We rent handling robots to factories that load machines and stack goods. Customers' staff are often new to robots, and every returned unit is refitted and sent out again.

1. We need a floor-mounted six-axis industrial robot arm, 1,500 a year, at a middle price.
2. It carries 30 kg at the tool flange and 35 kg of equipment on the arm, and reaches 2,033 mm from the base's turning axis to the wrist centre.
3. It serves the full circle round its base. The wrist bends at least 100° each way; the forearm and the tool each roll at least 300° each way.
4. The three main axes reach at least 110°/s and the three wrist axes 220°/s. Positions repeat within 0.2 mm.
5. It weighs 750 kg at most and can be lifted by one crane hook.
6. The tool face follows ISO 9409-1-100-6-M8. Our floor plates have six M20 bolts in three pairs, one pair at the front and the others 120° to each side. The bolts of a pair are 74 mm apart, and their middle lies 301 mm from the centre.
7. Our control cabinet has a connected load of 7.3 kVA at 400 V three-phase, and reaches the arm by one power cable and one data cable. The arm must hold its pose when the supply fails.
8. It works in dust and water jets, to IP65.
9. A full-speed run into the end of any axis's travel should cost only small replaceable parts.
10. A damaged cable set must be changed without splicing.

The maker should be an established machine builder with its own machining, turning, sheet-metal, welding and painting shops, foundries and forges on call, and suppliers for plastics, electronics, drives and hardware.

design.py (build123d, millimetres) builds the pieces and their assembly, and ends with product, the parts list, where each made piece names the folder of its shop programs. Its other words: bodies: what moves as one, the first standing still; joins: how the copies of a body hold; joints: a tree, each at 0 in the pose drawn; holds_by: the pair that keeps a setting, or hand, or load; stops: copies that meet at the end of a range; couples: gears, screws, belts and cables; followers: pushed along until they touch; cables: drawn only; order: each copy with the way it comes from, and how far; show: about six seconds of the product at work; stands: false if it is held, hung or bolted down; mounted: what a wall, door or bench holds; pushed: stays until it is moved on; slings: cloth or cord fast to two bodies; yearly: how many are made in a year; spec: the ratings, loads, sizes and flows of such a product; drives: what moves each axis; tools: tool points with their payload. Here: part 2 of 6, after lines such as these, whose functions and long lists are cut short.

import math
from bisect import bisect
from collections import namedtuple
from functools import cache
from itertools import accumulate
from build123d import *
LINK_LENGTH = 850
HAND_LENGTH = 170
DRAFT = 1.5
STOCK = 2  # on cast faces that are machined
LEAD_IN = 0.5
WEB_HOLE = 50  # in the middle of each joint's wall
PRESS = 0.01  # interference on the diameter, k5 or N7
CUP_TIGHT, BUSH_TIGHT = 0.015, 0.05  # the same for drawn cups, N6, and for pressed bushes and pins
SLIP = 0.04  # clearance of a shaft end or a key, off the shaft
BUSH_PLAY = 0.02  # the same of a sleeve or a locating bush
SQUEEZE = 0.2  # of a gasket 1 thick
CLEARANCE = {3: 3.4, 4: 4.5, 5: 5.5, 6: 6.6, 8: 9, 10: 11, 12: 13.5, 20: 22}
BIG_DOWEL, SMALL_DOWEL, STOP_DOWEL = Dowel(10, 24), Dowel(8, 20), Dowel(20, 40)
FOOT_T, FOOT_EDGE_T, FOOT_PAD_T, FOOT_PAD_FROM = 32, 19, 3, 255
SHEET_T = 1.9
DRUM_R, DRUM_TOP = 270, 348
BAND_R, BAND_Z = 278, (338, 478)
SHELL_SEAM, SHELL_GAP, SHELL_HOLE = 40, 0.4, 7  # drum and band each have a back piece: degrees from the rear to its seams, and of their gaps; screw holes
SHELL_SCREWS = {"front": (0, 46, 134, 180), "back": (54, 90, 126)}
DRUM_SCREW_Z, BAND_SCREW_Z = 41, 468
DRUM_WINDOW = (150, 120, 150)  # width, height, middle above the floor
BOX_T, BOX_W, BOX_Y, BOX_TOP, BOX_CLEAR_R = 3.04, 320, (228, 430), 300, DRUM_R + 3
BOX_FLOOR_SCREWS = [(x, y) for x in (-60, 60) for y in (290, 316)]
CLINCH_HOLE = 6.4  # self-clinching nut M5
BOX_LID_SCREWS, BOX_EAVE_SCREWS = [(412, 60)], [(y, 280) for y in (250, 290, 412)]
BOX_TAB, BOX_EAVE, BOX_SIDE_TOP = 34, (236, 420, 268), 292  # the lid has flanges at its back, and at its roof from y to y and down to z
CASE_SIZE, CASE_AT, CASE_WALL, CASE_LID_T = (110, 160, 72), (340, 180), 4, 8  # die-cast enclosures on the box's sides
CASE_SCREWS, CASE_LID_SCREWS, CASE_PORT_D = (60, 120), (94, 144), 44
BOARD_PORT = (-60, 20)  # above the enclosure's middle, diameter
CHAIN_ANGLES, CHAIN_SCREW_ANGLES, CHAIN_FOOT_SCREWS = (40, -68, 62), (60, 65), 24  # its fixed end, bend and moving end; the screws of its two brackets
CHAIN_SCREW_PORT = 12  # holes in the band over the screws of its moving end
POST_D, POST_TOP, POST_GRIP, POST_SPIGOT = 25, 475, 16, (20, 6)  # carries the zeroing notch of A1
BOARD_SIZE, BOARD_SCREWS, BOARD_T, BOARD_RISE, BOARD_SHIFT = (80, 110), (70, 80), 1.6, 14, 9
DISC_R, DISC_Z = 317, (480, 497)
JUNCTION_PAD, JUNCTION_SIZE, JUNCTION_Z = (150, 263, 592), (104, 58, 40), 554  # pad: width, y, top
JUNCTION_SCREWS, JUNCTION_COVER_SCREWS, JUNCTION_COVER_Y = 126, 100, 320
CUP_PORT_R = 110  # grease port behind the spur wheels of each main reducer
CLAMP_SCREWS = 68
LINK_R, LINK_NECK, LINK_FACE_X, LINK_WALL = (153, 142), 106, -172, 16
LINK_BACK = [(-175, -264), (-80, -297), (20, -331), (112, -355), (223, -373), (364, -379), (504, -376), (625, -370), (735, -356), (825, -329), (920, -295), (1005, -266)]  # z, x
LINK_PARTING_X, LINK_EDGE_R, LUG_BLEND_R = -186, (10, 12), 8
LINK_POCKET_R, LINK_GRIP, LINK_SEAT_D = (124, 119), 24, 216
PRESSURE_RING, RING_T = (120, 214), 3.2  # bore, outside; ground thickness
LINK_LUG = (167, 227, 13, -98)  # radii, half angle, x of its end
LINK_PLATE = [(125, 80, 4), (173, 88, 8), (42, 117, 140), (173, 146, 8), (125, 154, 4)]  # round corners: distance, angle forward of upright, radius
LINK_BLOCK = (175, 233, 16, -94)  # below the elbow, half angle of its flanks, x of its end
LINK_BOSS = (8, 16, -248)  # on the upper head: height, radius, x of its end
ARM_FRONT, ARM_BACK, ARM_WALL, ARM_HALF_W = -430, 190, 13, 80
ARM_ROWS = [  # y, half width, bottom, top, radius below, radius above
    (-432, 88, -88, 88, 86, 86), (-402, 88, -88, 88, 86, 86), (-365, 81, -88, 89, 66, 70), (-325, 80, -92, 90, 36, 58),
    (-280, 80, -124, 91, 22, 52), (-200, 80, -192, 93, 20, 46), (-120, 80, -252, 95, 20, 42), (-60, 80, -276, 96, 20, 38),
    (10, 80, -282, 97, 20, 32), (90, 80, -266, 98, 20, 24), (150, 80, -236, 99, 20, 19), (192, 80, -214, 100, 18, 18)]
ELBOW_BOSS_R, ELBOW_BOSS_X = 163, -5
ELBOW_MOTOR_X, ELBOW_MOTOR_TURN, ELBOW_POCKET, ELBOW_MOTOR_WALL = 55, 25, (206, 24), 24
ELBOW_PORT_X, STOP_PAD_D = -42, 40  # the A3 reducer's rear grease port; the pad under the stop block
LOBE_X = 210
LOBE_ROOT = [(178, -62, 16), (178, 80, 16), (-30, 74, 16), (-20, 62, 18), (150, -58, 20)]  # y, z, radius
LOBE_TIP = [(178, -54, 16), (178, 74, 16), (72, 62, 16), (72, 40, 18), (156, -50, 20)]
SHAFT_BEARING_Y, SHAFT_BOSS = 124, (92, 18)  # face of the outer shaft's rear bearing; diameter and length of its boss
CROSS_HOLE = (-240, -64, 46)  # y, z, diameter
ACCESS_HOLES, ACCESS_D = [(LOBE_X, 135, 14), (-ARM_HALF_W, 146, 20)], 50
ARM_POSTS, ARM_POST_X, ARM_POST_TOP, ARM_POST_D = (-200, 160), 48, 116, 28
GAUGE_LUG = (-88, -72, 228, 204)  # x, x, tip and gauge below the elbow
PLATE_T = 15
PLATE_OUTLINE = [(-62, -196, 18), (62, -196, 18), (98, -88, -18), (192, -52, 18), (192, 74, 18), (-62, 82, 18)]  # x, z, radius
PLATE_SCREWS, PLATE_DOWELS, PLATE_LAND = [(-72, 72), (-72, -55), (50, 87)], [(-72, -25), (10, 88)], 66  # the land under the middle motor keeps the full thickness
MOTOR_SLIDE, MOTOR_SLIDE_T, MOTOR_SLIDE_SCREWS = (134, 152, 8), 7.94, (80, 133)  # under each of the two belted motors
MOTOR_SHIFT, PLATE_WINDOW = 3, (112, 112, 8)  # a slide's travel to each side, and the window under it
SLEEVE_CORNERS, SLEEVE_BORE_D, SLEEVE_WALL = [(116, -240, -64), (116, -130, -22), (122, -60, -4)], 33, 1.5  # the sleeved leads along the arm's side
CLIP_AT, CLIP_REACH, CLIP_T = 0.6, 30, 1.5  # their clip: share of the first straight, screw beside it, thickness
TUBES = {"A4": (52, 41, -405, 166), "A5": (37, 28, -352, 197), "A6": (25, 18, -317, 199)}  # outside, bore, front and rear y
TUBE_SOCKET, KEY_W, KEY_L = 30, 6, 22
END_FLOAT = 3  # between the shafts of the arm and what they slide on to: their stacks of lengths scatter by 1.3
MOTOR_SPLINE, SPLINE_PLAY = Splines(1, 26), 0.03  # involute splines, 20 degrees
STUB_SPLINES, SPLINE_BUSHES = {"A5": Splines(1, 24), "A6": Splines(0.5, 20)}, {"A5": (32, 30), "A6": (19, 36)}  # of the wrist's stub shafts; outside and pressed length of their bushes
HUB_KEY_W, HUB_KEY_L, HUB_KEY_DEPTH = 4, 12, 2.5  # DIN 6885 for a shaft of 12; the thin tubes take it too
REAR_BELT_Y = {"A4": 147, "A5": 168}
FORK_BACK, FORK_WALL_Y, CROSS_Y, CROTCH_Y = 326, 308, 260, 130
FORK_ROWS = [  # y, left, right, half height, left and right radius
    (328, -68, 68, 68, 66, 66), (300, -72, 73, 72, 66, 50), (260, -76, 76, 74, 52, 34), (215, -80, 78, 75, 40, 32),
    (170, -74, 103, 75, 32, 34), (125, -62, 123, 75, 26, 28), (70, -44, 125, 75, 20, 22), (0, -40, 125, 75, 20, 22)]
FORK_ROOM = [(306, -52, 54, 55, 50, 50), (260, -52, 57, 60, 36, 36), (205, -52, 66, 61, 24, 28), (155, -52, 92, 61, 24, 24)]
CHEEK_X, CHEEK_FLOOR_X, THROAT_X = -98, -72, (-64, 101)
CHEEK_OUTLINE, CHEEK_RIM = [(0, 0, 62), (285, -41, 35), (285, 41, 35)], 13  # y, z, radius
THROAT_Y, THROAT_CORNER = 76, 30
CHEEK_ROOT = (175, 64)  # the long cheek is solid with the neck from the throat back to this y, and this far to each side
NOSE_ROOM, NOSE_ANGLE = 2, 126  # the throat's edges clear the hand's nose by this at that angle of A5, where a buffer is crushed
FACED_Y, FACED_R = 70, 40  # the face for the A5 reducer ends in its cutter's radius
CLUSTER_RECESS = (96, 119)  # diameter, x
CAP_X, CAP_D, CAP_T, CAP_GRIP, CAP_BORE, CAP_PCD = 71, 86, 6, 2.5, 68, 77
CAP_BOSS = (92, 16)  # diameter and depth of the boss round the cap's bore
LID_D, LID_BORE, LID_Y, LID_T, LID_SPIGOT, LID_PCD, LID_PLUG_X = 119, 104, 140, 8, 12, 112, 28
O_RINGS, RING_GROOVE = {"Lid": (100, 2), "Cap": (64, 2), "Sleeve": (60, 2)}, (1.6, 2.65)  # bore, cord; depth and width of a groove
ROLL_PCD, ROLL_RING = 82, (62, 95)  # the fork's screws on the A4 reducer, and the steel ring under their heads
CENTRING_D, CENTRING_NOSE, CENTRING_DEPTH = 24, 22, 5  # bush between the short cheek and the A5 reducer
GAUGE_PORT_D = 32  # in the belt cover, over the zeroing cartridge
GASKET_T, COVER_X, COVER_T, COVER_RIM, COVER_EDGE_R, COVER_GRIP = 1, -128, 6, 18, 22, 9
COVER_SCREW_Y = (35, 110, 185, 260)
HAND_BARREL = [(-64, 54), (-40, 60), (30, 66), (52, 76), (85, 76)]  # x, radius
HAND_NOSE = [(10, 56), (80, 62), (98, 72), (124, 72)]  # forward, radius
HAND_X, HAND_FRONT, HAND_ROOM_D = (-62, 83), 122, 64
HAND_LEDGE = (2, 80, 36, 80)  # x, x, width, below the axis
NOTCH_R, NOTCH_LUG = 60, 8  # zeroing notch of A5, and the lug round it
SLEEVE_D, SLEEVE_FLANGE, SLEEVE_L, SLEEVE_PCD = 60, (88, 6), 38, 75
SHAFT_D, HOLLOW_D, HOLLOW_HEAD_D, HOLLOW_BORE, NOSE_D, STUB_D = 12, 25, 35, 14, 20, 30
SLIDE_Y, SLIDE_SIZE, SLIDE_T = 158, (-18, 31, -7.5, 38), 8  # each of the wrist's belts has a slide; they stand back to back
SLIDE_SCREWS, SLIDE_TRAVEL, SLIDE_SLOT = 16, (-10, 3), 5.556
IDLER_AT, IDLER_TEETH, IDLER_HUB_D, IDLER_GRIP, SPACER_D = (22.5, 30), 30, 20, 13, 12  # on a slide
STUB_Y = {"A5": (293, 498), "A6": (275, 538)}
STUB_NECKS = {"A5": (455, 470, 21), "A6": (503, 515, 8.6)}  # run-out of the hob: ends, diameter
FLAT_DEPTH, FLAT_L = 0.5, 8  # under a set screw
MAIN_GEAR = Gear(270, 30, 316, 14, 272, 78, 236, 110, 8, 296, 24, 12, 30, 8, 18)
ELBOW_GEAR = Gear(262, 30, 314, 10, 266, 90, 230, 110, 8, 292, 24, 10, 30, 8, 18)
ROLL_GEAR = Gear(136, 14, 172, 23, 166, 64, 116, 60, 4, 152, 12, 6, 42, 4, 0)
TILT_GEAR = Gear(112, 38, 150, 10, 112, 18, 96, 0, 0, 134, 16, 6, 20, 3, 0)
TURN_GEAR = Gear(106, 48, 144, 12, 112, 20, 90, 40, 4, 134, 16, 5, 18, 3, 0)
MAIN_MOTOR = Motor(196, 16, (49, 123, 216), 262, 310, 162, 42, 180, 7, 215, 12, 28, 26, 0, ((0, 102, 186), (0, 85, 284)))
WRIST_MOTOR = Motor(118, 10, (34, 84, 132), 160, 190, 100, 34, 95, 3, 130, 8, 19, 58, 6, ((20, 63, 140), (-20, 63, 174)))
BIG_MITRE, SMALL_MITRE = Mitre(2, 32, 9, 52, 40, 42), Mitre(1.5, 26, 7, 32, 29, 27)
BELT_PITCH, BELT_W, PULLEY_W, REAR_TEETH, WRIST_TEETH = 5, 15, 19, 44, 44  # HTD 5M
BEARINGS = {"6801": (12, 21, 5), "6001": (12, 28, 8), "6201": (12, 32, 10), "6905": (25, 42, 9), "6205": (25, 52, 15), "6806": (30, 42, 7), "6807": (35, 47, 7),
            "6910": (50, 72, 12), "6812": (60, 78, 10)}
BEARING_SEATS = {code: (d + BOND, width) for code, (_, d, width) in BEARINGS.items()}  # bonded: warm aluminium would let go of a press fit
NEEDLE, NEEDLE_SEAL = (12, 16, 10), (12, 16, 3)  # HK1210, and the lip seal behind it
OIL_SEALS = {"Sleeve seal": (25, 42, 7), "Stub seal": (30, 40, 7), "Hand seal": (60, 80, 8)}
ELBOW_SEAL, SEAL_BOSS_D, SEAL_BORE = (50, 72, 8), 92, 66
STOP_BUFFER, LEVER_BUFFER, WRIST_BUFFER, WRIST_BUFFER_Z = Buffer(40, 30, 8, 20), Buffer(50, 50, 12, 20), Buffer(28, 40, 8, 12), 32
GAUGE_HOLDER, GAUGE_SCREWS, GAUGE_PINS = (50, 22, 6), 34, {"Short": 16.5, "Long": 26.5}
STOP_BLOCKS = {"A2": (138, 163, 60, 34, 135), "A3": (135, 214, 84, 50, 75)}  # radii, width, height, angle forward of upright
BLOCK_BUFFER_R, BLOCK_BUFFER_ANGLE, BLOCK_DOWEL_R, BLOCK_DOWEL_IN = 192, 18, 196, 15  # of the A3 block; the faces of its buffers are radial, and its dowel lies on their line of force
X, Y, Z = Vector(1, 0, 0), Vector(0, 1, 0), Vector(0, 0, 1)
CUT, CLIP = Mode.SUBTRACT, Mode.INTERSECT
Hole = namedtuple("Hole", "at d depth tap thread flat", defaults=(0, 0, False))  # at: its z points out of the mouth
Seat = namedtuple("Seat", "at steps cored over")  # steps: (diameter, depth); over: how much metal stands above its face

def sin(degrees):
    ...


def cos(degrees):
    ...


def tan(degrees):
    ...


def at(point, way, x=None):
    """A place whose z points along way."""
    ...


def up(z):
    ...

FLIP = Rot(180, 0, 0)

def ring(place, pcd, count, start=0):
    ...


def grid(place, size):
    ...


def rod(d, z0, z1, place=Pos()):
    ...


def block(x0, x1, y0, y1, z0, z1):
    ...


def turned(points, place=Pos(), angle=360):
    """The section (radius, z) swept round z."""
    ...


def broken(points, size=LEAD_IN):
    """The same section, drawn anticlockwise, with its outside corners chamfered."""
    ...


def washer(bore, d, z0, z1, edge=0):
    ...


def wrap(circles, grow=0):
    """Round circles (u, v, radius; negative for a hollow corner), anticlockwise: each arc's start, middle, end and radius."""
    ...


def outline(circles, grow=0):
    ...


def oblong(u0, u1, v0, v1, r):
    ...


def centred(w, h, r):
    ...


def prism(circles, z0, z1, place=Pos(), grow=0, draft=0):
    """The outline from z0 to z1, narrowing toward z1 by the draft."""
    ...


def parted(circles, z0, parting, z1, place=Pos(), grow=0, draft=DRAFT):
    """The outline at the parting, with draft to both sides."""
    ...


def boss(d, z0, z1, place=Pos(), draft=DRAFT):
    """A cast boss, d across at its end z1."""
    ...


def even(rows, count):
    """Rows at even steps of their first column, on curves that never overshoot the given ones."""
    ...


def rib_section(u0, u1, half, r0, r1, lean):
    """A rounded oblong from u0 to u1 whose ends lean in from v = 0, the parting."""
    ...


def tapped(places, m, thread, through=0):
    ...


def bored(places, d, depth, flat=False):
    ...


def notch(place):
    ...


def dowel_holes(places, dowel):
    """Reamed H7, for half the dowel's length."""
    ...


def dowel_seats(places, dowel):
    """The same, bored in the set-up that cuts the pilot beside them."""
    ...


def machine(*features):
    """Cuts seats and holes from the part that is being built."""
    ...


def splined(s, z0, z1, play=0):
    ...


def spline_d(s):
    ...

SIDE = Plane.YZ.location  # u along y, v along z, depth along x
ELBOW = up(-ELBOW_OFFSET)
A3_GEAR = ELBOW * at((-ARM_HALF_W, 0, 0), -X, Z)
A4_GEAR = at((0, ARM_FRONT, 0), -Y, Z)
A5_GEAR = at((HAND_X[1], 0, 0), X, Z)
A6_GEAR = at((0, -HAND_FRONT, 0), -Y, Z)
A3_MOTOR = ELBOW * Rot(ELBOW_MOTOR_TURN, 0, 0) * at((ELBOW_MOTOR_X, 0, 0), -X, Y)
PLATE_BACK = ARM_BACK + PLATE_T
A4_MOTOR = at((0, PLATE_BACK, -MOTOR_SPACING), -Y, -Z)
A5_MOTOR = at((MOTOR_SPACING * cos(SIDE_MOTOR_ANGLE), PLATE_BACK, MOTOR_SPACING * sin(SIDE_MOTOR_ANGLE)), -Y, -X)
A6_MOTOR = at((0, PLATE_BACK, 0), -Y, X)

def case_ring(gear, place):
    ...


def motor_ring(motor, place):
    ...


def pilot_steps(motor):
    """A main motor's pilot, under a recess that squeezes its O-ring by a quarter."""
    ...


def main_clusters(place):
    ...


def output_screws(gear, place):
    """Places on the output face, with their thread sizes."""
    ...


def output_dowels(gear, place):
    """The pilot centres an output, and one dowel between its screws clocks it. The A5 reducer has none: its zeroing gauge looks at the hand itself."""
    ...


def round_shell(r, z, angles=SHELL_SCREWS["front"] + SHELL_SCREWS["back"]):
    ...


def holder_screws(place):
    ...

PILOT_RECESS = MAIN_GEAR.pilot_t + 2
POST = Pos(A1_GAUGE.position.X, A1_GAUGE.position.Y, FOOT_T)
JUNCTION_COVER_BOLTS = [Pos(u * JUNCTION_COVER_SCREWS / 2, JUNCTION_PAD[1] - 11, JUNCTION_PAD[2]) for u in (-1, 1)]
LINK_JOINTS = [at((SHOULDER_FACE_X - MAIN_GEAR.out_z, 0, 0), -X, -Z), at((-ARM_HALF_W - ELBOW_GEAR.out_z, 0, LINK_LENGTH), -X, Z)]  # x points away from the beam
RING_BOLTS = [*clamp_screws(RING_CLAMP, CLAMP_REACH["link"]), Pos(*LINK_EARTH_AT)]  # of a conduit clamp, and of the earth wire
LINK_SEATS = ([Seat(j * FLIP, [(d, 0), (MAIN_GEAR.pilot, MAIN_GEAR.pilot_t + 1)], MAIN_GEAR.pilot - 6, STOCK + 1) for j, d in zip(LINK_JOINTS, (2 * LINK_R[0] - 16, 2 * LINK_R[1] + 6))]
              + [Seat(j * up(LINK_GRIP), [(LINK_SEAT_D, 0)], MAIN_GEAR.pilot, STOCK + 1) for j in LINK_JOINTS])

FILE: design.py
LINK_HOLES = (bored([p * FLIP for j in LINK_JOINTS for p in main_clusters(j)], CLEARANCE[12], LINK_GRIP + 1)
              + bored([j * up(PILOT_RECESS) * FLIP for j in LINK_JOINTS], WEB_HOLE, LINK_GRIP)
              + tapped([j * up(LINK_GRIP) * p for j, count in zip(LINK_JOINTS, (3, 2)) for p in RING_BOLTS[:count]], 6, 13) + notch(at((LINK_BLOCK[3], 0, LINK_LENGTH - GAUGE_LUG[3]), X)))
LINK_DOWELS = dowel_seats([p * FLIP for j in LINK_JOINTS for p in output_dowels(MAIN_GEAR, j)], BIG_DOWEL)


def link_side():
    """Two heads, and straight sides that run into the upper one by a hollow curve."""
    neck = (LINK_NECK + 120, LINK_LENGTH - math.sqrt((LINK_R[1] + 121) ** 2 - (LINK_NECK + 120) ** 2))
    return [(0, 0, LINK_R[0]), (neck[0], neck[1], -120), (0, LINK_LENGTH, LINK_R[1]), (-neck[0], neck[1], -120)]


def link_bow(wall):
    back = Edge.make_spline([(x + wall, -200, z) for z, x in LINK_BACK])
    corners = [back @ 1, (LINK_FACE_X - wall, -200, LINK_BACK[-1][0]), (LINK_FACE_X - wall, -200, LINK_BACK[0][0]), back @ 0]
    return Solid.extrude(Face(Wire([back, *(Edge.make_line(a, b) for a, b in zip(corners, corners[1:]))])), Y * 400)


def link_boss():
    height, r, end = LINK_BOSS
    with BuildPart() as bump:
        add(boss(2 * r, LINK_PARTING_X, end, up(LINK_LENGTH + LINK_R[1] + height - r) * SIDE))
        fillet(bump.edges().filter_by(GeomType.CIRCLE).sort_by(Axis.X)[0], r / 2)
    return bump.part


@cache
def link_casting():
    """The link arm as cast, and its core."""
    with BuildPart() as beam:
        add(parted(link_side(), -400, LINK_PARTING_X, LINK_FACE_X + 4, SIDE, draft=1))
        add(link_bow(0), mode=CLIP)
        fillet(beam.faces().sort_by(Axis.X)[-1].edges(), LINK_EDGE_R[0])
        fillet(max((f for f in beam.faces() if f.geom_type not in (GeomType.PLANE, GeomType.CONE)), key=lambda f: f.area).edges(), LINK_EDGE_R[1])
    r0, r1, half, end = LINK_LUG
    near, far, flank, block_end = LINK_BLOCK
    side = [(r * sin(flank) - 8 * cos(flank), r * cos(flank) + 8 * sin(flank)) for r in (near + 10, far - 14)] + [(24, far - 8)]
    with BuildPart() as lugs:
        add(prism([(r * sin(a), r * cos(a), 8) for r, a in ((r0 + 9, half - 3), (r1 - 6, half - 2), (r1 - 6, 2 - half), (r0 + 9, 3 - half))], LINK_FACE_X - 4, end, SIDE, draft=DRAFT))
        add(prism(oblong(LINK_FACE_X - 40, end, r0 - 40, r1 + 1, 22), -r0, r0, Plane.XZ.location), mode=CLIP)
        add(prism([(u * y, LINK_LENGTH - r, 8) for u in (-1, 1) for y, r in side[::-u]], LINK_FACE_X - 4, block_end, SIDE, draft=1))
    with BuildPart() as link:
        add(beam.part)
        add(lugs.part)
        fillet([e for root in link.faces().filter_by(Plane.YZ).sort_by(SortBy.AREA)[-1].inner_wires() for e in root.edges()], LUG_BLEND_R)
        add(boss(2 * LINK_R[0] - 22, LINK_FACE_X - 4, LINK_JOINTS[0].position.X + STOCK, SIDE, 18))
        add(boss(2 * LINK_R[1] - 6, LINK_FACE_X - 10, LINK_JOINTS[1].position.X + STOCK, up(LINK_LENGTH) * SIDE, 3))
        add(prism([(-r * sin(a), r * cos(a), radius) for r, a, radius in LINK_PLATE], LINK_PARTING_X, LINK_FACE_X + 3, SIDE, draft=DRAFT))  # cam plate
        add(link_boss())
        add([boss(MAIN_GEAR.pilot - 7, -STOCK, PILOT_RECESS, j, 3) for j in LINK_JOINTS], mode=CUT)
    with BuildPart() as room:
        add(prism(link_side(), -400, LINK_FACE_X, SIDE, -LINK_WALL - 3))
        add(link_bow(LINK_WALL), mode=CLIP)
        add(block(-400, 0, -200, 200, 40, LINK_LENGTH - 40), mode=CLIP)
        add(rod(2 * LINK_R[1], 0, LINK_GRIP + STOCK, LINK_JOINTS[1]), mode=CUT)
        for joint, r in zip(LINK_JOINTS, LINK_POCKET_R):  # the open heads
            floor = LINK_GRIP + STOCK
            add(turned([(0, floor - 3), (MAIN_GEAR.pilot / 2 - 2, floor - 3), (MAIN_GEAR.pilot / 2, floor), (r - 4, floor), (r, floor + 4), (r, 225), (0, 225)], joint))
    return link.part, room.part


def make_link_arm():
    outer, room = link_casting()
    with BuildPart() as link:
        add(outer)
        add(room, mode=CUT)
        machine(LINK_SEATS, LINK_DOWELS, LINK_HOLES)
    return link.part


# ================================================================ arm housing
REAR = at((0, ARM_BACK, 0), -Y, X)  # u along x, v along z, depth forward
PLATE_BOLTS, PLATE_PINS = ([at((x, ARM_BACK, z), Y) for x, z in points] for points in (PLATE_SCREWS, PLATE_DOWELS))
BELTED_MOTORS = [A4_MOTOR, A5_MOTOR]
MOTOR_SLIDES = [A4_MOTOR, A5_MOTOR * Rot(0, 0, 180)]  # x points outward
MOTOR_SLIDE_BOLTS = [p for motor in BELTED_MOTORS for p in grid(motor * up(PLATE_T) * FLIP, MOTOR_SLIDE_SCREWS)]
CLIP_RUN = Vector(SLEEVE_CORNERS[1]) - Vector(SLEEVE_CORNERS[0])
SLEEVE_CLIP = at(Vector(ARM_HALF_W, *SLEEVE_CORNERS[0][1:]) + CLIP_RUN * CLIP_AT, X, CLIP_RUN)
CLIP_BOLT = SLEEVE_CLIP * Pos(0, CLIP_REACH)
ACCESS_SEATS = [at((x, y, z), X * math.copysign(1, x)) for x, y, z in ACCESS_HOLES]
ARM_CLAMP = at((-ARM_HALF_W, *CROSS_HOLE[:2]), -X, Y)
A3_GAUGE = ELBOW * at((GAUGE_LUG[1], 0, -GAUGE_LUG[3]), X, Y)
CUP_X = -ARM_HALF_W + ELBOW_GEAR.sunk + 2
ELBOW_PORT = ELBOW * at((ELBOW_PORT_X, 0, -ELBOW_BOSS_R), -Z)
STOP_PAD = ELBOW * Rot(STOP_BLOCKS["A3"][4], 0, 0) * at((0.1 - ARM_HALF_W - ELBOW_GEAR.flange_t, 0, BLOCK_DOWEL_R), -X, Z)
STOP_SEAT = Seat(STOP_PAD, [(STOP_PAD_D + 4, 0), (STOP_DOWEL.d, STOP_DOWEL.length - BLOCK_DOWEL_IN + 1)], 0, STOCK + 1)

ARM_SEATS = [Seat(A3_GEAR, [(2 * ELBOW_BOSS_R + 2, 0), (ELBOW_GEAR.spigot, ELBOW_GEAR.sunk + 2), (ELBOW_SEAL[1], ELBOW_GEAR.sunk + 2 + ELBOW_SEAL[2])], ELBOW_GEAR.spigot - 6, STOCK + 1),
             Seat(A3_MOTOR * FLIP, [(MAIN_MOTOR.pilot + 10, 0), *pilot_steps(MAIN_MOTOR)], MAIN_MOTOR.pilot - 6, STOCK + 1),
             Seat(A4_GEAR, [(2 * ARM_ROWS[0][1] + 6, 0), (ROLL_GEAR.spigot, ROLL_GEAR.sunk + 1)], ROLL_GEAR.spigot - 6, STOCK + 1),
             Seat(at((0, SHAFT_BEARING_Y, 0), Y), [(84, 0), BEARING_SEATS["6910"]], 64, STOCK + 1)]
ARM_HOLES = (tapped(case_ring(ELBOW_GEAR, A3_GEAR), 10, 23) + tapped(motor_ring(MAIN_MOTOR, A3_MOTOR), 12, 22, 28) + tapped(case_ring(ROLL_GEAR, A4_GEAR), 6, 17)
             + tapped(PLATE_BOLTS + MOTOR_SLIDE_BOLTS, 6, 17) + tapped([CLIP_BOLT], 6, ARM_WALL + 3, ARM_WALL + 4) + tapped([Pos(ARM_POST_X, y, ARM_POST_TOP) for y in ARM_POSTS], 8, 16) + tapped(ring(ARM_CLAMP, CLAMP_SCREWS, 2), 5, 10)
             + tapped(holder_screws(A3_GAUGE), 5, 11, 11) + bored([A3_GAUGE], 11, 18) + tapped([ELBOW_PORT], 10, 11, ELBOW_BOSS_R - CUP_PORT_R)
             + bored(ACCESS_SEATS, ACCESS_D, ARM_WALL + 2) + bored([ARM_CLAMP], CROSS_HOLE[2], 2 * ARM_HALF_W + 1) + bored([A4_GEAR * up(-ROLL_GEAR.sunk - 2)], WEB_HOLE, 8))
ARM_REAMED = dowel_holes(PLATE_PINS, SMALL_DOWEL)


def arm_body(wall):
    rows = even(ARM_ROWS, 24)
    sections = []
    for k, (y, half, z0, z1, r0, r1) in enumerate(rows):
        a, b = rows[max(k - 1, 0)], rows[min(k + 1, len(rows) - 1)]
        steep = math.hypot(1, (b[2] - a[2]) / (b[0] - a[0]))
        sections.append(at((0, y, 0), Y, Z) * rib_section(z0 + wall * steep, z1 - wall, half - wall, max(r0 - wall, 8), max(r1 - wall, 8), tan(DRAFT) * steep))
    return Solid.make_loft(sections)


def arm_lobe(wall):
    """The bulge round the belt of the side motor."""
    open_end = lambda circles: [(y + 20 * (y > ARM_BACK - 20), z, r) for y, z, r in circles]
    return Solid.make_loft([SIDE * up(x) * outline(open_end(c), -wall) for x, c in ((20, LOBE_ROOT), (LOBE_X - wall, LOBE_TIP))], True)


@cache
def arm_casting():
    """The arm housing as cast, and its core."""
    elbow = ELBOW * SIDE
    with BuildPart() as lobe:
        add(arm_lobe(0))
        fillet(lobe.faces().sort_by(Axis.X)[-1].edges(), 10)
        split(bisect_by=Plane(REAR * up(-STOCK)))
    with BuildPart() as drum:
        add(boss(2 * ELBOW_BOSS_R, ELBOW_BOSS_X, -ARM_HALF_W - STOCK, elbow, 0))
        fillet(drum.edges().filter_by(GeomType.CIRCLE).sort_by(Axis.X)[-1], 18)
    with BuildPart() as arm:
        add(arm_body(0))
        add(lobe.part)
        add(drum.part)
        add(prism([(-42, -ELBOW_BOSS_R - 12, 8), (-20, 8 - GAUGE_LUG[2], 8), (20, 8 - GAUGE_LUG[2], 8), (42, -ELBOW_BOSS_R - 12, 8), (62, -ELBOW_BOSS_R + 22, 4), (-62, -ELBOW_BOSS_R + 22, 4)], -ARM_HALF_W, GAUGE_LUG[1], elbow))
        add(prism(oblong(-28, 28, -GAUGE_LUG[2], 14 - GAUGE_LUG[2], 5), GAUGE_LUG[0], GAUGE_LUG[1] - 2, elbow))
        add([boss(ARM_POST_D, 70, ARM_POST_TOP, Pos(ARM_POST_X, y), 5) for y in ARM_POSTS])  # carry the supplementary load
        add(boss(STOP_PAD_D, -14, STOCK, STOP_PAD, 5))
    turn = ELBOW * Rot(ELBOW_MOTOR_TURN, 0, 0) * SIDE
    side, corner = ELBOW_POCKET
    with BuildPart() as room:
        add(arm_body(ARM_WALL))
        add(arm_lobe(ARM_WALL))
        add(rod(2 * ARM_ROWS[0][1], -22, 10, A4_GEAR), mode=CUT)
        add(turned([(0, -ARM_HALF_W), (ELBOW_BOSS_R - 2, -ARM_HALF_W), (ELBOW_BOSS_R - 2, CUP_X), (ELBOW_BOSS_R - 20, CUP_X + 14), (0, CUP_X + 14)], elbow), mode=CUT)  # closed cup of the A3 reducer
        add(prism(centred(side + 22, side + 22, corner + 11), ELBOW_MOTOR_X - ELBOW_MOTOR_WALL, ARM_HALF_W + 6, turn), mode=CUT)
        add(block(-ARM_HALF_W, 58, SHAFT_BEARING_Y + STOCK - ARM_WALL, SHAFT_BEARING_Y + STOCK, -58, 110), mode=CUT)  # carries the outer shaft's bearing
        add(rod(SHAFT_BOSS[0], -SHAFT_BOSS[1], 0, ARM_SEATS[3].at), mode=CUT)
        add([rod(CROSS_HOLE[2] + 18, -2 * ARM_HALF_W, 0, ARM_CLAMP), rod(CLAMP_SCREWS + 14, -20, 0, ARM_CLAMP)], mode=CUT)
        add([rod(20, -26, 30, p) for p in PLATE_BOLTS + PLATE_PINS] + [rod(28, -26, 30, p) for p in MOTOR_SLIDE_BOLTS], mode=CUT)
        add([rod(STOP_PAD_D + 4, -34, 0, STOP_PAD), rod(32, CUP_PORT_R - ELBOW_BOSS_R - 18, 0, ELBOW_PORT)], mode=CUT)
        add(rod(20, CUP_X - 2, ELBOW_PORT_X + 6, up(-CUP_PORT_R) * elbow))  # sump in the cup's floor, which the grease port meets
        add(rod(ARM_SEATS[2].cored, -ROLL_GEAR.sunk - 2, 8, A4_GEAR))
        add(rod(ARM_SEATS[3].cored, -24, 8, ARM_SEATS[3].at))
        add(turned([(0, 8), (ARM_SEATS[0].cored / 2, 8), (ARM_SEATS[0].cored / 2, -ELBOW_GEAR.sunk - 3), (SEAL_BOSS_D / 2, -ELBOW_GEAR.sunk - 3),
                    (SEAL_BOSS_D / 2 - 1, -ELBOW_GEAR.sunk), (SEAL_BORE / 2, -ELBOW_GEAR.sunk), (SEAL_BORE / 2, -60), (0, -60)], A3_GEAR))
        add(rod(ARM_SEATS[1].cored, -ELBOW_MOTOR_WALL - 6, 8, ARM_SEATS[1].at))
        add(prism(centred(side - 4, side - 4, corner), ELBOW_MOTOR_X + STOCK, ARM_HALF_W + 4, turn))
        add([rod(CROSS_HOLE[2] - 2 * STOCK, u * 4, u * (ARM_HALF_W + 6), ARM_CLAMP * up(-ARM_HALF_W)) for u in (-1, 1)])
    return arm.part, room.part


def make_arm_housing():
    outer, room = arm_casting()
    with BuildPart() as arm:
        add(outer)
        add(room, mode=CUT)
        split(bisect_by=Plane(REAR))
        add(prism(centred(ELBOW_POCKET[0], ELBOW_POCKET[0], ELBOW_POCKET[1]), 0, 30, A3_MOTOR * FLIP), mode=CUT)
        machine(ARM_SEATS, [STOP_SEAT], ARM_HOLES, ARM_REAMED)
    return arm.part


# ================================================================ wrist fork, belt cover and hand
FORK_REAR = at((0, FORK_BACK, 0), Y, Z)
FORK_GRIP = at((0, FORK_WALL_Y, 0), -Y, Z)
SLEEVE_SEATS = [at((CHEEK_FLOOR_X, y, 0), -X, Z) for y in (CROSS_Y, 0)]
CAP_SEAT = at((CAP_X, CROSS_Y, 0), X, Z)
LID_SEAT = at((0, LID_Y, 0), -Y, X)
LID_WALL = FORK_ROOM[-1][0] - LID_Y  # the lid's screw holes end in it, short of the oil
CLUSTER_SEAT = at((CLUSTER_RECESS[1], 0, 0), X, Z)
A5_GAUGE = at((CHEEK_FLOOR_X - STOCK, NOTCH_R, 0), -X, Z)
SLIDE_PAD = at((CHEEK_FLOOR_X, SLIDE_Y, 0), -X, Z)
SLIDES = {axis: SLIDE_PAD * Rot(0, 0, turn) * Pos(0, 0.5 - SLIDE_SIZE[2]) for axis, turn in (("A5", 0), ("A6", 180))}  # each pushes along its x
SLIDE_BOLTS = [slide * Pos(u * SLIDE_SCREWS / 2, 0) for slide in SLIDES.values() for u in (-1, 1)]
FORK_PILOT_RECESS = ROLL_GEAR.pilot_t + 1
NECK_PORT = at((0, CROSS_Y + BIG_MITRE.screw, -FORK_ROWS[1][3]), -Z)  # drains the neck's oil, and lets a straight key reach the A5 pinion's set screw
SLEEVE_RECESS = (SLEEVE_D + 2.6 * O_RINGS["Sleeve"][1], 0.75 * O_RINGS["Sleeve"][1])  # squeezes the O-ring under a sleeve's flange by a quarter


def cover_screws():
    """Along the middle of the cheek's rim."""
    (_, _, (y0, z0), _), ((y1, z1), _, (back, _), _), _ = wrap(CHEEK_OUTLINE, -CHEEK_RIM / 2)
    nose = CHEEK_OUTLINE[0][2] - CHEEK_RIM / 2
    points = [(y, side * (z0 + (z1 - z0) * (y - y0) / (y1 - y0))) for y in COVER_SCREW_Y for side in (-1, 1)]
    points += [(back, 0), (-nose, 0), *((-nose * cos(55), side * nose * sin(55)) for side in (-1, 1))]
    return [at((CHEEK_X, y, z), -X, Z) for y, z in points]


FORK_SEATS = [Seat(FORK_REAR, [(2 * FORK_ROWS[0][3] + 8, 0), (ROLL_GEAR.pilot, FORK_PILOT_RECESS), (BEARING_SEATS["6905"][0], ROLL_GEAR.pilot_t + BEARINGS["6905"][2]), (37, FORK_BACK - FORK_WALL_Y + STOCK + 1)], 0, STOCK + 1),
              Seat(LID_SEAT, [(LID_D + 1, 0), (LID_BORE, LID_WALL + 1)], LID_BORE - 6, 30),
              Seat(FORK_GRIP, [(ROLL_RING[1] + 1, 0)], 36, STOCK + 1),
              Seat(CAP_SEAT, [(CAP_D + 3, 0), (CAP_BORE, 22)], CAP_BORE - 6, 12),
              Seat(CLUSTER_SEAT, [(CLUSTER_RECESS[0], 0)], 0, 7),
              Seat(SLIDE_PAD, [(2 * (SLIDE_SIZE[3] - SLIDE_SIZE[2] + 8.5), 0)], 0, STOCK + 1),
              *(Seat(s, [(SLEEVE_FLANGE[0] + 2, 0), SLEEVE_RECESS, (SLEEVE_D, depth)], SLEEVE_D - 6, STOCK + 1) for s, depth in zip(SLEEVE_SEATS, (26, 11)))]
FORK_HOLES = (bored([p * FLIP * up(FORK_BACK - FORK_WALL_Y) for p, m in output_screws(ROLL_GEAR, FORK_GRIP)], CLEARANCE[8], FORK_BACK - FORK_WALL_Y + 1)
              + [Hole(p, CLEARANCE[m], CLUSTER_RECESS[1] - THROAT_X[1] + 1) for p, m in output_screws(TILT_GEAR, CLUSTER_SEAT)]
              + tapped([p for s in SLEEVE_SEATS for p in ring(s, SLEEVE_PCD, 4, 45)], 5, 10, 13) + tapped(ring(CAP_SEAT, CAP_PCD, 3), 4, 9)
              + tapped(cover_screws(), 5, 13) + tapped(SLIDE_BOLTS, 5, 10) + tapped(ring(LID_SEAT, LID_PCD, 4, 45), 4, 8.5) + tapped(holder_screws(A5_GAUGE), 5, 13, 13) + bored([A5_GAUGE], 11, 12)
              + tapped([NECK_PORT], 10, 11, 20))
CHEEK_T = CLUSTER_RECESS[1] - THROAT_X[1]
FORK_DOWEL = dowel_seats(output_dowels(ROLL_GEAR, FORK_REAR), SMALL_DOWEL)
CENTRING_BORE = bored([CLUSTER_SEAT], CENTRING_D, CHEEK_T + 1, True)


def fork_body(rows, count, lean):
    return Solid.make_loft([at((0, y, 0), -Y, X) * rib_section(x0, x1, half, r0, r1, lean) for y, x0, x1, half, r0, r1 in even(rows, count)])


@cache
def fork_casting():
    """The wrist fork as cast, and its core."""
    _, x0, x1, r, _, edge = FORK_ROWS[-1]
    with BuildPart() as tip:  # the short cheek's round end
        add(turned([(0, THROAT_X[1] - 12), (r - 0.3, THROAT_X[1] - 12), (r - 0.3, x1 - 0.3 - r * tan(DRAFT)), (0, x1 - 0.3)], SIDE))
        fillet(tip.edges().filter_by(GeomType.CIRCLE).sort_by(Axis.X)[-1], edge)
    with BuildPart() as cheek:
        add(prism(CHEEK_OUTLINE, CHEEK_X - STOCK, THROAT_X[0], SIDE))
        fillet(cheek.faces().sort_by(Axis.X)[-1].edges(), 5)
    left, right = THROAT_X[0] - 0.5, THROAT_X[1] - STOCK
    with BuildPart() as throat:
        with BuildSketch(Plane.XY.offset(-100)):
            with BuildLine():
                Polyline((left, CROTCH_Y - THROAT_CORNER), (left, -100), (right, -100), (right, THROAT_Y))
                Spline((right, THROAT_Y), (right - 28, CROTCH_Y - 16), (10, CROTCH_Y), tangents=((0, 1), (-1, 0)))
                Line((10, CROTCH_Y), (left + THROAT_CORNER, CROTCH_Y))
                RadiusArc((left + THROAT_CORNER, CROTCH_Y), (left, CROTCH_Y - THROAT_CORNER), -THROAT_CORNER)
            make_face()
        extrude(amount=200)
    nose = [(r + NOSE_ROOM, forward) for forward, r in HAND_NOSE[1:-1] + [(HAND_LENGTH, HAND_NOSE[-1][1])]]
    nose = [(0, nose[0][1]), *nose, (0, HAND_LENGTH)]
    with BuildPart() as fork:
        add(fork_body(FORK_ROWS, 18, tan(DRAFT)))
        add(tip.part)
        add(cheek.part)
        add(block(left - CHEEK_RIM, 0, CROTCH_Y - THROAT_CORNER, CHEEK_ROOT[0], -CHEEK_ROOT[1], CHEEK_ROOT[1]))
        add(throat.part, mode=CUT)
        add([turned(nose, Rot(u * NOSE_ANGLE, 0, 0) * at((0, 0, 0), -Y)) for u in (-1, 1)], mode=CUT)
    with BuildPart() as room:
        add(fork_body(FORK_ROOM, 8, 0))
        add(prism(CHEEK_OUTLINE, CHEEK_X - 8, CHEEK_FLOOR_X - STOCK, SIDE, -CHEEK_RIM))
        add(boss(CAP_BOSS[0], 0, -CAP_BOSS[1], CAP_SEAT, 10), mode=CUT)  # keeps the cap's screw holes out of the oil, and gives its O-ring a full land
        add(rod(FORK_SEATS[1].cored, -LID_WALL - 4, 30, LID_SEAT))
        add(rod(FORK_SEATS[3].cored, -24, 16, CAP_SEAT))
        add([rod(SLEEVE_D - 6, depth, 6, s) for s, depth in zip(SLEEVE_SEATS, (-28, -12))])
    return fork.part, room.part


def make_wrist_fork():
    outer, room = fork_casting()
    with BuildPart() as fork:
        add(outer)
        add(room, mode=CUT)
        split(bisect_by=Plane.YZ.offset(CHEEK_X))
        add(prism([(THROAT_X[1] - FACED_R, y, FACED_R) for y in (-100, FACED_Y)], -100, 100), mode=CUT)  # face for the A5 reducer's output
        machine(FORK_SEATS, FORK_DOWEL, FORK_HOLES, CENTRING_BORE)
    return fork.part


GASKET_GAP = GASKET_T - SQUEEZE
COVER_FACE_X = CHEEK_X - GASKET_GAP
COVER_HOLES = (bored([p * up(CHEEK_X - COVER_X) for p in cover_screws()], 15, COVER_FACE_X - COVER_X - COVER_GRIP, True)
               + bored([p * up(GASKET_GAP + COVER_GRIP) for p in cover_screws()], CLEARANCE[5], COVER_GRIP + 1))
COVER_PORT = at((COVER_X, NOTCH_R, 0), -X, Z)
COVER_HOLES += bored([COVER_PORT], GAUGE_PORT_D, COVER_T + 0.5, True)


@cache
def cover_casting():
    """The belt cover as cast, and its core."""
    with BuildPart() as hollow:
        add(prism(CHEEK_OUTLINE, COVER_FACE_X + STOCK + 1, COVER_X + COVER_T, SIDE, -COVER_RIM, 3))
        fillet(hollow.faces().sort_by(Axis.X)[0].edges(), 7)
    with BuildPart() as cover:
        add(prism(CHEEK_OUTLINE, COVER_FACE_X + STOCK, COVER_X, SIDE, draft=DRAFT))
        fillet(cover.faces().sort_by(Axis.X)[0].edges(), COVER_EDGE_R)
    return cover.part, hollow.part


def make_belt_cover():
    outer, room = cover_casting()
    with BuildPart() as cover:
        add(outer)
        add(room, mode=CUT)
        split(bisect_by=Plane.YZ.offset(COVER_FACE_X), keep=Keep.BOTTOM)
        machine(COVER_HOLES)
    return cover.part


HAND_BEARING_IN = OIL_SEALS["Hand seal"][2] + 1  # the bearing lies behind the seal, in the oil
HAND_SEATS = [Seat(A5_GEAR, [(2 * HAND_BARREL[-1][1] + 12, 0), (TILT_GEAR.spigot, TILT_GEAR.sunk + 1)], TILT_GEAR.spigot - 6, STOCK + 1),
              Seat(A6_GEAR, [(2 * HAND_NOSE[-1][1] + 6, 0), (TURN_GEAR.spigot, TURN_GEAR.sunk + 1)], TURN_GEAR.spigot - 6, STOCK + 1),
              Seat(at((HAND_X[0], 0, 0), -X, Z), [(2 * (NOTCH_R + NOTCH_LUG + 3), 0), OIL_SEALS["Hand seal"][1:], (BEARING_SEATS["6812"][0], HAND_BEARING_IN + BEARINGS["6812"][2]), (72, 22)], HAND_ROOM_D, STOCK + 1)]
HAND_PORT = at((-10, 0, HAND_BARREL[1][1] - 1), Z, X)
HAND_HOLES = (tapped(case_ring(TILT_GEAR, A5_GEAR), 6, 13) + tapped(case_ring(TURN_GEAR, A6_GEAR), 5, 11)
              + bored([HAND_PORT * up(6)], 22, 6, True) + tapped([HAND_PORT], 14, 14, 30))
HAND_NOTCH = notch(at((HAND_X[0], NOTCH_R, 0), -X))


@cache
def hand_casting():
    """The tilting body as cast, and its core."""
    def barrel(rows, place, radius):
        with BuildPart() as body:
            add(turned([(0, rows[0][0]), *((r, z) for z, r in rows), (0, rows[-1][0])]))
            fillet([e for e in body.edges().filter_by(GeomType.CIRCLE) if rows[0][0] + 1 < e.arc_center.Z < rows[-1][0] - 1], radius)
        return place * body.part
    x0, x1, width, low = HAND_LEDGE
    with BuildPart() as hand:
        add(barrel(HAND_BARREL, at((0, 0, 0), X, Y), 20))
        add(barrel(HAND_NOSE, at((0, 0, 0), -Y, X), 14))
        add(prism(oblong(x0, x1, -width / 2 - 14, width / 2 - 14, 6), -30, -low, draft=2))
        add(parted(oblong(HAND_X[0] - STOCK, HAND_X[0] + 16, NOTCH_R - 15, NOTCH_R + NOTCH_LUG, 2), -NOTCH_LUG, 0, NOTCH_LUG, draft=3))
    with BuildPart() as room:
        add(rod(HAND_ROOM_D, HAND_X[0] - 8, HAND_X[1], SIDE))
        add(rod(HAND_SEATS[0].cored, 1 - TILT_GEAR.sunk, 8, A5_GEAR))
        add(rod(HAND_SEATS[1].cored, 1 - TURN_GEAR.sunk, 8, A6_GEAR))
        add(rod(HAND_ROOM_D - 6, -HAND_FRONT, 0, A6_GEAR))
    return hand.part, room.part


def make_hand():
    outer, room = hand_casting()
    with BuildPart() as hand:
        add(outer)
        add(room, mode=CUT)
        machine(HAND_SEATS, HAND_HOLES, HAND_NOTCH)
    return hand.part


# ================================================================ sheet metal
BOX_BEND, COVER_BEND = 4, 2  # inside radii
MOTOR_CASE = at((BOX_W / 2, *CASE_AT), X, Y)
BOARD_CASE = at((-BOX_W / 2, *CASE_AT), -X, -Y)
BOX_LID_BOLTS = [at((u * BOX_W / 2, y, z), X * u) for u in (-1, 1) for y, z in BOX_LID_SCREWS + BOX_EAVE_SCREWS]
EARTH = at((BOX_W / 2, CASE_AT[0], FOOT_T + 32), X)
BOX_NUTS = BOX_LID_BOLTS + grid(MOTOR_CASE, CASE_SCREWS) + grid(BOARD_CASE, CASE_SCREWS)
BOX_HOLES = bored(BOX_NUTS, CLINCH_HOLE, 5) + bored([EARTH], CLEARANCE[6], 5) + bored([MOTOR_CASE], CASE_PORT_D, 5, True) + bored([BOARD_CASE * Pos(0, BOARD_PORT[0])], BOARD_PORT[1], 5, True)
POST_NOTCH = (round(POST.position.X - POST_D / 2 - 2), round(POST.position.X + POST_D / 2 + 2), round(POST.position.Y + POST_D / 2 + 2))  # x, x, y


def folded(u0, u1, v0, v1, t, r, z0, z1, place):
    """A tube of sheet with four bends, from which a piece keeps what it needs."""
    shape = oblong(u0, u1, v0, v1, r + t)
    return prism(shape, z0, z1, place) - prism(shape, z0, z1, place, -t)


SHELL_ARCS = {"front": (90 + SHELL_SEAM + SHELL_GAP / 2, 360 - 2 * SHELL_SEAM - SHELL_GAP), "back": (90 - SHELL_SEAM + SHELL_GAP / 2, 2 * SHELL_SEAM - SHELL_GAP)}  # start, sweep


def rolled(r, z0, z1, side):
    """An open shell, which its screws draw on to its seat. With them out, a front one springs open by hand (120 MPa) and is drawn off forward; a back one lifts off."""
    start, sweep = SHELL_ARCS[side]
    return turned([(r - SHEET_T, z0), (r, z0), (r, z1), (r - SHEET_T, z1)], Rot(0, 0, start), sweep)


def make_drum(side):
    width, height, middle = DRUM_WINDOW
    with BuildPart() as drum:
        add(rolled(DRUM_R, FOOT_T, DRUM_TOP, side))
        if side == "back":
            half = math.degrees(width / 2 / DRUM_R)
            add(turned([(DRUM_R - 9, middle - height / 2), (DRUM_R + 9, middle - height / 2), (DRUM_R + 9, middle + height / 2), (DRUM_R - 9, middle + height / 2)], Rot(0, 0, 90 - half), 2 * half), mode=CUT)
        machine(bored(round_shell(DRUM_R + 1, DRUM_SCREW_Z, SHELL_SCREWS[side]), SHELL_HOLE, 6))
    return drum.part


def make_drum_band(side):
    with BuildPart() as band:
        add(rolled(BAND_R, *BAND_Z, side))
        machine(bored(round_shell(BAND_R + 1, BAND_SCREW_Z, SHELL_SCREWS[side]), SHELL_HOLE, 6))
        if side == "back":
            machine(bored(round_shell(BAND_R + 1, BAND_SCREW_Z, CHAIN_SCREW_ANGLES), CHAIN_SCREW_PORT, 6))
    return band.part


def round_drum_and_post():
    return [rod(2 * BOX_CLEAR_R, 0, BOX_TOP), block(*POST_NOTCH[:2], 0, POST_NOTCH[2], 0, BOX_TOP)]


def make_connection_box():
    with BuildPart() as box:
        add(folded(-BOX_W / 2, BOX_W / 2, FOOT_T, BOX_TOP + 50, BOX_T, BOX_BEND, -BOX_Y[0], BOX_BEND + BOX_T - BOX_Y[1], Plane.XZ.location))
        split(bisect_by=Plane.XY.offset(BOX_SIDE_TOP), keep=Keep.BOTTOM)
        add(round_drum_and_post(), mode=CUT)
        machine(BOX_HOLES, bored([Pos(x, y, FOOT_T + BOX_T) for x, y in BOX_FLOOR_SCREWS], CLEARANCE[8], 5))
    return box.part


def hood(half, back, low, top, t, r, top_from, side_from, side_top):
    """A back wall with its top and two sides folded forward; half is half the width over the sides."""
    flat = half - t - r
    roof = folded(0, back, low - 50, top, t, r, -flat, flat, SIDE) & block(-half, half, top_from, back, low, top)
    return [roof, folded(-half, half, 0, back, t, r, low, side_top, Pos()) & block(-half, half, side_from, back, low, top)]


BOX_LID = (BOX_W / 2 + BOX_T, BOX_Y[1], FOOT_T + 8, BOX_TOP, BOX_T, BOX_BEND, BOX_Y[0], BOX_Y[1] - BOX_TAB, BOX_EAVE[2] - 3)
JUNCTION_HOOD = (JUNCTION_PAD[0] / 2 - 2, JUNCTION_COVER_Y, DISC_Z[1] + 2, JUNCTION_PAD[2] + SHEET_T, SHEET_T, COVER_BEND, JUNCTION_PAD[1] - 20, JUNCTION_PAD[1] + 1, JUNCTION_PAD[2] - 5)


def make_box_lid():
    with BuildPart() as lid:
        add(hood(*BOX_LID))
        add(folded(-BOX_LID[0], BOX_LID[0], 0, BOX_TOP, BOX_T, BOX_BEND, -BOX_EAVE[0], -BOX_EAVE[1], Plane.XZ.location) & block(-BOX_W, BOX_W, 0, BOX_Y[1], BOX_EAVE[2], BOX_TOP))
        add(round_drum_and_post(), mode=CUT)
        machine(bored([p * up(BOX_T) for p in BOX_LID_BOLTS], CLEARANCE[5], 5))
    return lid.part


def make_junction_cover():
    with BuildPart() as cover:
        add(hood(*JUNCTION_HOOD))
        machine(bored([p * up(SHEET_T) for p in JUNCTION_COVER_BOLTS], CLEARANCE[6], 4))
    return cover.part


def make_cover_gasket():
    with BuildPart() as gasket:
        add(prism(CHEEK_OUTLINE, CHEEK_X - GASKET_T, CHEEK_X, SIDE))
        add(prism(CHEEK_OUTLINE, CHEEK_X - GASKET_T, CHEEK_X, SIDE, -CHEEK_RIM), mode=CUT)
        machine(bored([p * up(GASKET_T) for p in cover_screws()], CLEARANCE[5], 3))
    return gasket.part

RING_HOLES = bored(main_clusters(up(RING_T)), CLEARANCE[12], RING_T + 1) + bored([p * up(RING_T) for p in RING_BOLTS], CLEARANCE[6], RING_T + 1)
ROLL_RING_HOLES = bored([p for p, m in output_screws(ROLL_GEAR, up(RING_T))], CLEARANCE[8], RING_T + 1)


def make_pressure_ring(sizes, holes):
    with BuildPart() as plate:  # spreads the output screws' pull over the aluminium; it is clamped bare, and painted over with its screws
        add(washer(*sizes, 0, RING_T))
        machine(holes)
    return plate.part


MOTOR_SLIDE_SLOTS = [[(p.position.X + u * MOTOR_SHIFT, p.position.Y, CLEARANCE[6] / 2) for u in (-1, 1)] for p in grid(Pos(), MOTOR_SLIDE_SCREWS)]
MOTOR_SLIDE_BORE = WRIST_MOTOR.pilot + 0.2
TENSION_BOLT = at((MOTOR_SLIDE[0] / 2, 0, MOTOR_SLIDE_T / 2), X)
MOTOR_SLIDE_HOLES = tapped(motor_ring(WRIST_MOTOR, Pos()), 8, MOTOR_SLIDE_T + 3, MOTOR_SLIDE_T + 4) + tapped([TENSION_BOLT], 5, 14)


@cache
def make_motor_slide():
    with BuildPart() as slide:  # drawn outward with its motor, it tensions the belt
        add(prism(centred(*MOTOR_SLIDE), 0, MOTOR_SLIDE_T))
        add([rod(MOTOR_SLIDE_BORE, 0, MOTOR_SLIDE_T), *(prism(slot, 0, MOTOR_SLIDE_T) for slot in MOTOR_SLIDE_SLOTS)], mode=CUT)
        machine(MOTOR_SLIDE_HOLES)
    return slide.part


def make_resolver_board():
    with BuildPart() as board:
        with BuildSketch():
            Rectangle(*BOARD_SIZE)
            with GridLocations(*BOARD_SCREWS, 2, 2):
                Circle(3.2 / 2, mode=CUT)
        extrude(amount=BOARD_T)
    return board.part


# ================================================================ milled pieces
PLATE_SEAT = Seat(A6_MOTOR * FLIP, [(WRIST_MOTOR.pilot, WRIST_MOTOR.pilot_t + 1), (42, PLATE_T + 0.5)], 0, 0)
PLATE_BEARING = Seat(REAR, [BEARING_SEATS["6807"]], 42, 0)
PLATE_HOLES = (tapped(motor_ring(WRIST_MOTOR, A6_MOTOR), 8, PLATE_T + 3, PLATE_T + 4) + bored([p * up(PLATE_T) for p in PLATE_BOLTS], CLEARANCE[6], PLATE_T + 1)
               + bored([p * up(PLATE_T - MOTOR_SLIDE_T) for p in MOTOR_SLIDE_BOLTS], CLEARANCE[6], PLATE_T - MOTOR_SLIDE_T + 1))
PLATE_REAMED = bored([p * FLIP for p in PLATE_PINS], SMALL_DOWEL.d, SMALL_DOWEL.length / 2 + 1)


def make_motor_plate():
    with BuildPart() as plate:
        add(prism(PLATE_OUTLINE, 0, -PLATE_T, REAR))
        add([REAR * block(*sides, -PLATE_T, MOTOR_SLIDE_T - PLATE_T) for sides in ((PLATE_LAND, 300, -300, 300), (-300, 300, -300, -PLATE_LAND))], mode=CUT)
        add([prism(centred(*PLATE_WINDOW), 0, PLATE_T, motor) for motor in BELTED_MOTORS], mode=CUT)
        machine([PLATE_SEAT, PLATE_BEARING], PLATE_HOLES, PLATE_REAMED)
    return plate.part


def stop_block_holes(axis):
    """Two of the reducer's case screws hold the block. That of A3 meets the link arm; that of A2 only takes the optional stop that narrows the range."""
    gear, (near, far, _, height, _) = MAIN_GEAR if axis == "A2" else ELBOW_GEAR, STOP_BLOCKS[axis]
    places = [Rot(0, 0, u * 180 / gear.screws) * Pos(gear.pcd / 2, 0) for u in (-1, 1)]
    return bored([p * up(height) for p in places], CLEARANCE[gear.m], height + 1) + (tapped([Pos((near + far) / 2, 0, height)], 10, 17) if axis == "A2" else [])


def stop_block_outline(axis):
    """That of A3 has a wide foot against tipping, and a wedge for its buffers."""
    near, far, width, _, _ = STOP_BLOCKS[axis]
    if axis == "A2":
        return oblong(near - 1.5, far, -width / 2 - 1, width / 2 + 1, 4)
    on_flank = lambda along, r: (*tuple((Rot(0, 0, BLOCK_BUFFER_ANGLE) * Pos(along, -STOP_BUFFER.height - r)).position)[:2], r)
    side = [(near + 2.5, width / 2 - 3, 4), (near + 13, width / 2 - 3, 4), on_flank(BLOCK_BUFFER_R - STOP_BUFFER.d / 2 - 1, -8.5), on_flank(far - 4, 4)]
    return [(x, u * y, r) for u in (-1, 1) for x, y, r in side[::-u]]


BLOCK_BUFFERS = [Rot(0, 0, u * BLOCK_BUFFER_ANGLE) * at((BLOCK_BUFFER_R, -u * STOP_BUFFER.height, STOP_BLOCKS["A3"][3] / 2), Y * u, X) for u in (-1, 1)]
BLOCK_BUFFER_HOLES = tapped(BLOCK_BUFFERS, STOP_BUFFER.m, STOP_BUFFER.stud + 2)
# A hit at full speed brings 770 J with the rotor, which a crush buffer takes at 45 kN: 145 MPa of shear in the hardened dowel, 90 MPa on its seat in the arm.
BLOCK_SEAT = Seat(Pos(BLOCK_DOWEL_R, 0) * FLIP, [(STOP_DOWEL.d, BLOCK_DOWEL_IN + 1)], 0, 0)


def make_stop_block(axis):
    with BuildPart() as stop:
        add(prism(stop_block_outline(axis), 0, STOP_BLOCKS[axis][3]))
        machine(stop_block_holes(axis) + [*BLOCK_BUFFER_HOLES, BLOCK_SEAT] * (axis == "A3"))
    return stop.part


HOLDER_HOLES = bored(holder_screws(up(GAUGE_HOLDER[2])), CLEARANCE[5], GAUGE_HOLDER[2] + 1) + tapped([up(GAUGE_HOLDER[2])], 10, GAUGE_HOLDER[2] + 4, GAUGE_HOLDER[2] + 5)


@cache
def make_gauge_holder():
    with BuildPart() as holder:
        add(prism(centred(*GAUGE_HOLDER[:2], 4), 0, GAUGE_HOLDER[2]))
        machine(HOLDER_HOLES)
    return holder.part


def pitch_r(teeth):
    return teeth * BELT_PITCH / math.tau


BELT_BACK = 1.17  # over the pitch line
SLIDE_OUTLINE = oblong(*SLIDE_SIZE, 6)
SLIDE_ENDS = (-SLIDE_SCREWS / 2 - SLIDE_TRAVEL[1], SLIDE_SCREWS / 2 - SLIDE_TRAVEL[0])
SLIDE_HOLES = tapped([Pos(*IDLER_AT, SLIDE_T)], 6, SLIDE_T + 4, SLIDE_T + 5)


@cache
def make_tension_slide():
    with BuildPart() as slide:  # drawn with its belt stretched by 1; backed off, its idler is free of the belt
        add(prism(SLIDE_OUTLINE, 0, SLIDE_T))
        add(prism([(x, 0, SLIDE_SLOT / 2) for x in SLIDE_ENDS], 0, SLIDE_T), mode=CUT)
        machine(SLIDE_HOLES)
    return slide.part


# ================================================================ turned pieces
# Sections are (radius, z), anticlockwise. A Flat or Slot is milled along z, on the side of +x; a Groove is plunged, and Teeth are hobbed.
Flat = namedtuple("Flat", "z0 z1 x")
Slot = namedtuple("Slot", "z0 z1 x width")
Groove = namedtuple("Groove", "z0 z1 d")
Teeth = namedtuple("Teeth", "z0 z1 splines")


def stepped(outside, inside):
    """A section from diameters and the z at which each ends: (z0, d, z1, d, z2, ...)."""
    line = lambda row: [(row[k] / 2, row[k + j]) for k in range(1, len(row), 2) for j in (-1, 1)]
    return broken(line(outside) + line(inside)[::-1], LEAD_IN - 0.2)


def screw_flat(d, z):
    return Flat(z - FLAT_L / 2, z + FLAT_L / 2, d / 2 - FLAT_DEPTH)


def keyseat(d, z):
    return Slot(z - (HUB_KEY_L - HUB_KEY_W) / 2, z + (HUB_KEY_L - HUB_KEY_W) / 2, d / 2 - HUB_KEY_DEPTH, HUB_KEY_W)


def lathe_piece(section, cuts=(), holes=()):
    with BuildPart() as piece:
        with BuildSketch(Plane.XZ):
            Polygon(*section, align=None)
        revolve(axis=Axis.Z)
        for cut in cuts:
            if isinstance(cut, Flat):
                add(block(cut.x, 40, -40, 40, cut.z0, cut.z1), mode=CUT)
            elif isinstance(cut, Groove):
                add(washer(cut.d, cut.d + 20, cut.z0, cut.z1), mode=CUT)
            elif isinstance(cut, Teeth):
                add(rod(2 * spline_d(cut.splines), cut.z0, cut.z1) - splined(cut.splines, cut.z0, cut.z1), mode=CUT)
            else:
                add(prism([(0, z, cut.width / 2) for z in (cut.z0, cut.z1)], cut.x, cut.x + 40, SIDE), mode=CUT)
        if holes:
            machine(holes)
    return piece.part


LINE_BEARING_W = BEARINGS["6806"][2]
LINE_BEARINGS = [TUBES["A4"][2] + TUBE_SOCKET + END_FLOAT + k * (LINE_BEARING_W + END_FLOAT) for k in (0, 1)]  # in the outer shaft: one carries the middle stub's rear, one the middle shaft's front
BUSH_NOSES = {"A5": TUBES["A5"][2] - LINE_BEARINGS[1], "A6": 0}


def tube_sizes(axis):
    """A drive shaft of the arm; z is the arm's y. The outer one's front takes the key that is screwed to the A4 reducer's input and two bearings, the other two hold spline bushes."""
    d, bore, front, rear = TUBES[axis]
    socket, depth = SPLINE_BUSHES.get(axis, (ROLL_GEAR.input_d + SLIP, LINE_BEARINGS[1] + LINE_BEARING_W - front))
    inside = (front, socket, front + depth, bore, rear)
    if axis == "A6":
        end = PLATE_BACK - WRIST_MOTOR.shaft_l
        return stepped((front, d, rear), (*inside[:-1], end, WRIST_MOTOR.shaft + SLIP, rear)), [Slot(end + 3, rear + 6, bore / 2 - 2, KEY_W + SLIP)]
    seat = BEARINGS["6910" if axis == "A4" else "6807"][0]
    shoulder = SHAFT_BEARING_Y - BEARINGS["6910"][2] if axis == "A4" else REAR_BELT_Y[axis]
    slot = [Slot(front - 6, front + TUBE_SOCKET - 2, bore / 2 - 2, KEY_W + SLIP)] * (axis == "A4")
    return stepped((front, d, shoulder, seat + PRESS, rear), inside), [*slot, keyseat(seat, REAR_BELT_Y[axis] + PULLEY_W / 2)]


INNER_SCREW = at((-TUBES["A6"][0] / 2, 0, PLATE_BACK - WRIST_MOTOR.shaft_l / 2), -X)  # holds the inner shaft on its motor; its other end floats on the splines
TUBE_HOLES = {"A4": [], "A5": [], "A6": tapped([INNER_SCREW], 4, 5.5, 7)}


def make_drive_shaft(axis):
    return lathe_piece(*tube_sizes(axis), TUBE_HOLES[axis])


def bush_section(axis):
    """Its funnel catches the stub shaft when the wrist is slid on: first that of A5, 5 later that of A6. That of A5 has a nose, which slides into its bearing."""
    (d, length), s, nose = SPLINE_BUSHES[axis], STUB_SPLINES[axis], BUSH_NOSES[axis]
    r, journal, bore = (d + BUSH_TIGHT) / 2, (STUB_D - BUSH_PLAY) / 2, s.module * (s.teeth - 2) / 2
    mouth = STUB_D / 2 - 2 * LEAD_IN if nose else d / 2 - LEAD_IN
    front = [(journal - LEAD_IN, -nose), (journal, LEAD_IN - nose), (journal, 0)] if nose else []
    return [*front, (r, 0), (r, length - LEAD_IN), (r - LEAD_IN, length), (bore, length), (bore, mouth - bore - nose), (mouth, -nose)]


def make_spline_bush(axis):
    with BuildPart() as bush:
        add(lathe_piece(bush_section(axis)))
        add(splined(STUB_SPLINES[axis], -BUSH_NOSES[axis], SPLINE_BUSHES[axis][1], SPLINE_PLAY), mode=CUT)
    return bush.part


def stub_end(axis):
    return [Groove(*STUB_NECKS[axis]), Teeth(STUB_NECKS[axis][1], STUB_Y[axis][1], STUB_SPLINES[axis])]


NEEDLE_SEAT = NEEDLE[1] - CUP_TIGHT
SMALL_SEAT, SMALL_W = BEARING_SEATS["6801"]
HEAD_SEAT, HEAD_W = BEARING_SEATS["6001"]
SHIM_Y = CROSS_Y + SMALL_MITRE.back
THRUST_Y = STUB_Y["A5"][0] + SMALL_W  # shoulder that takes the thrust of the A6 pinion
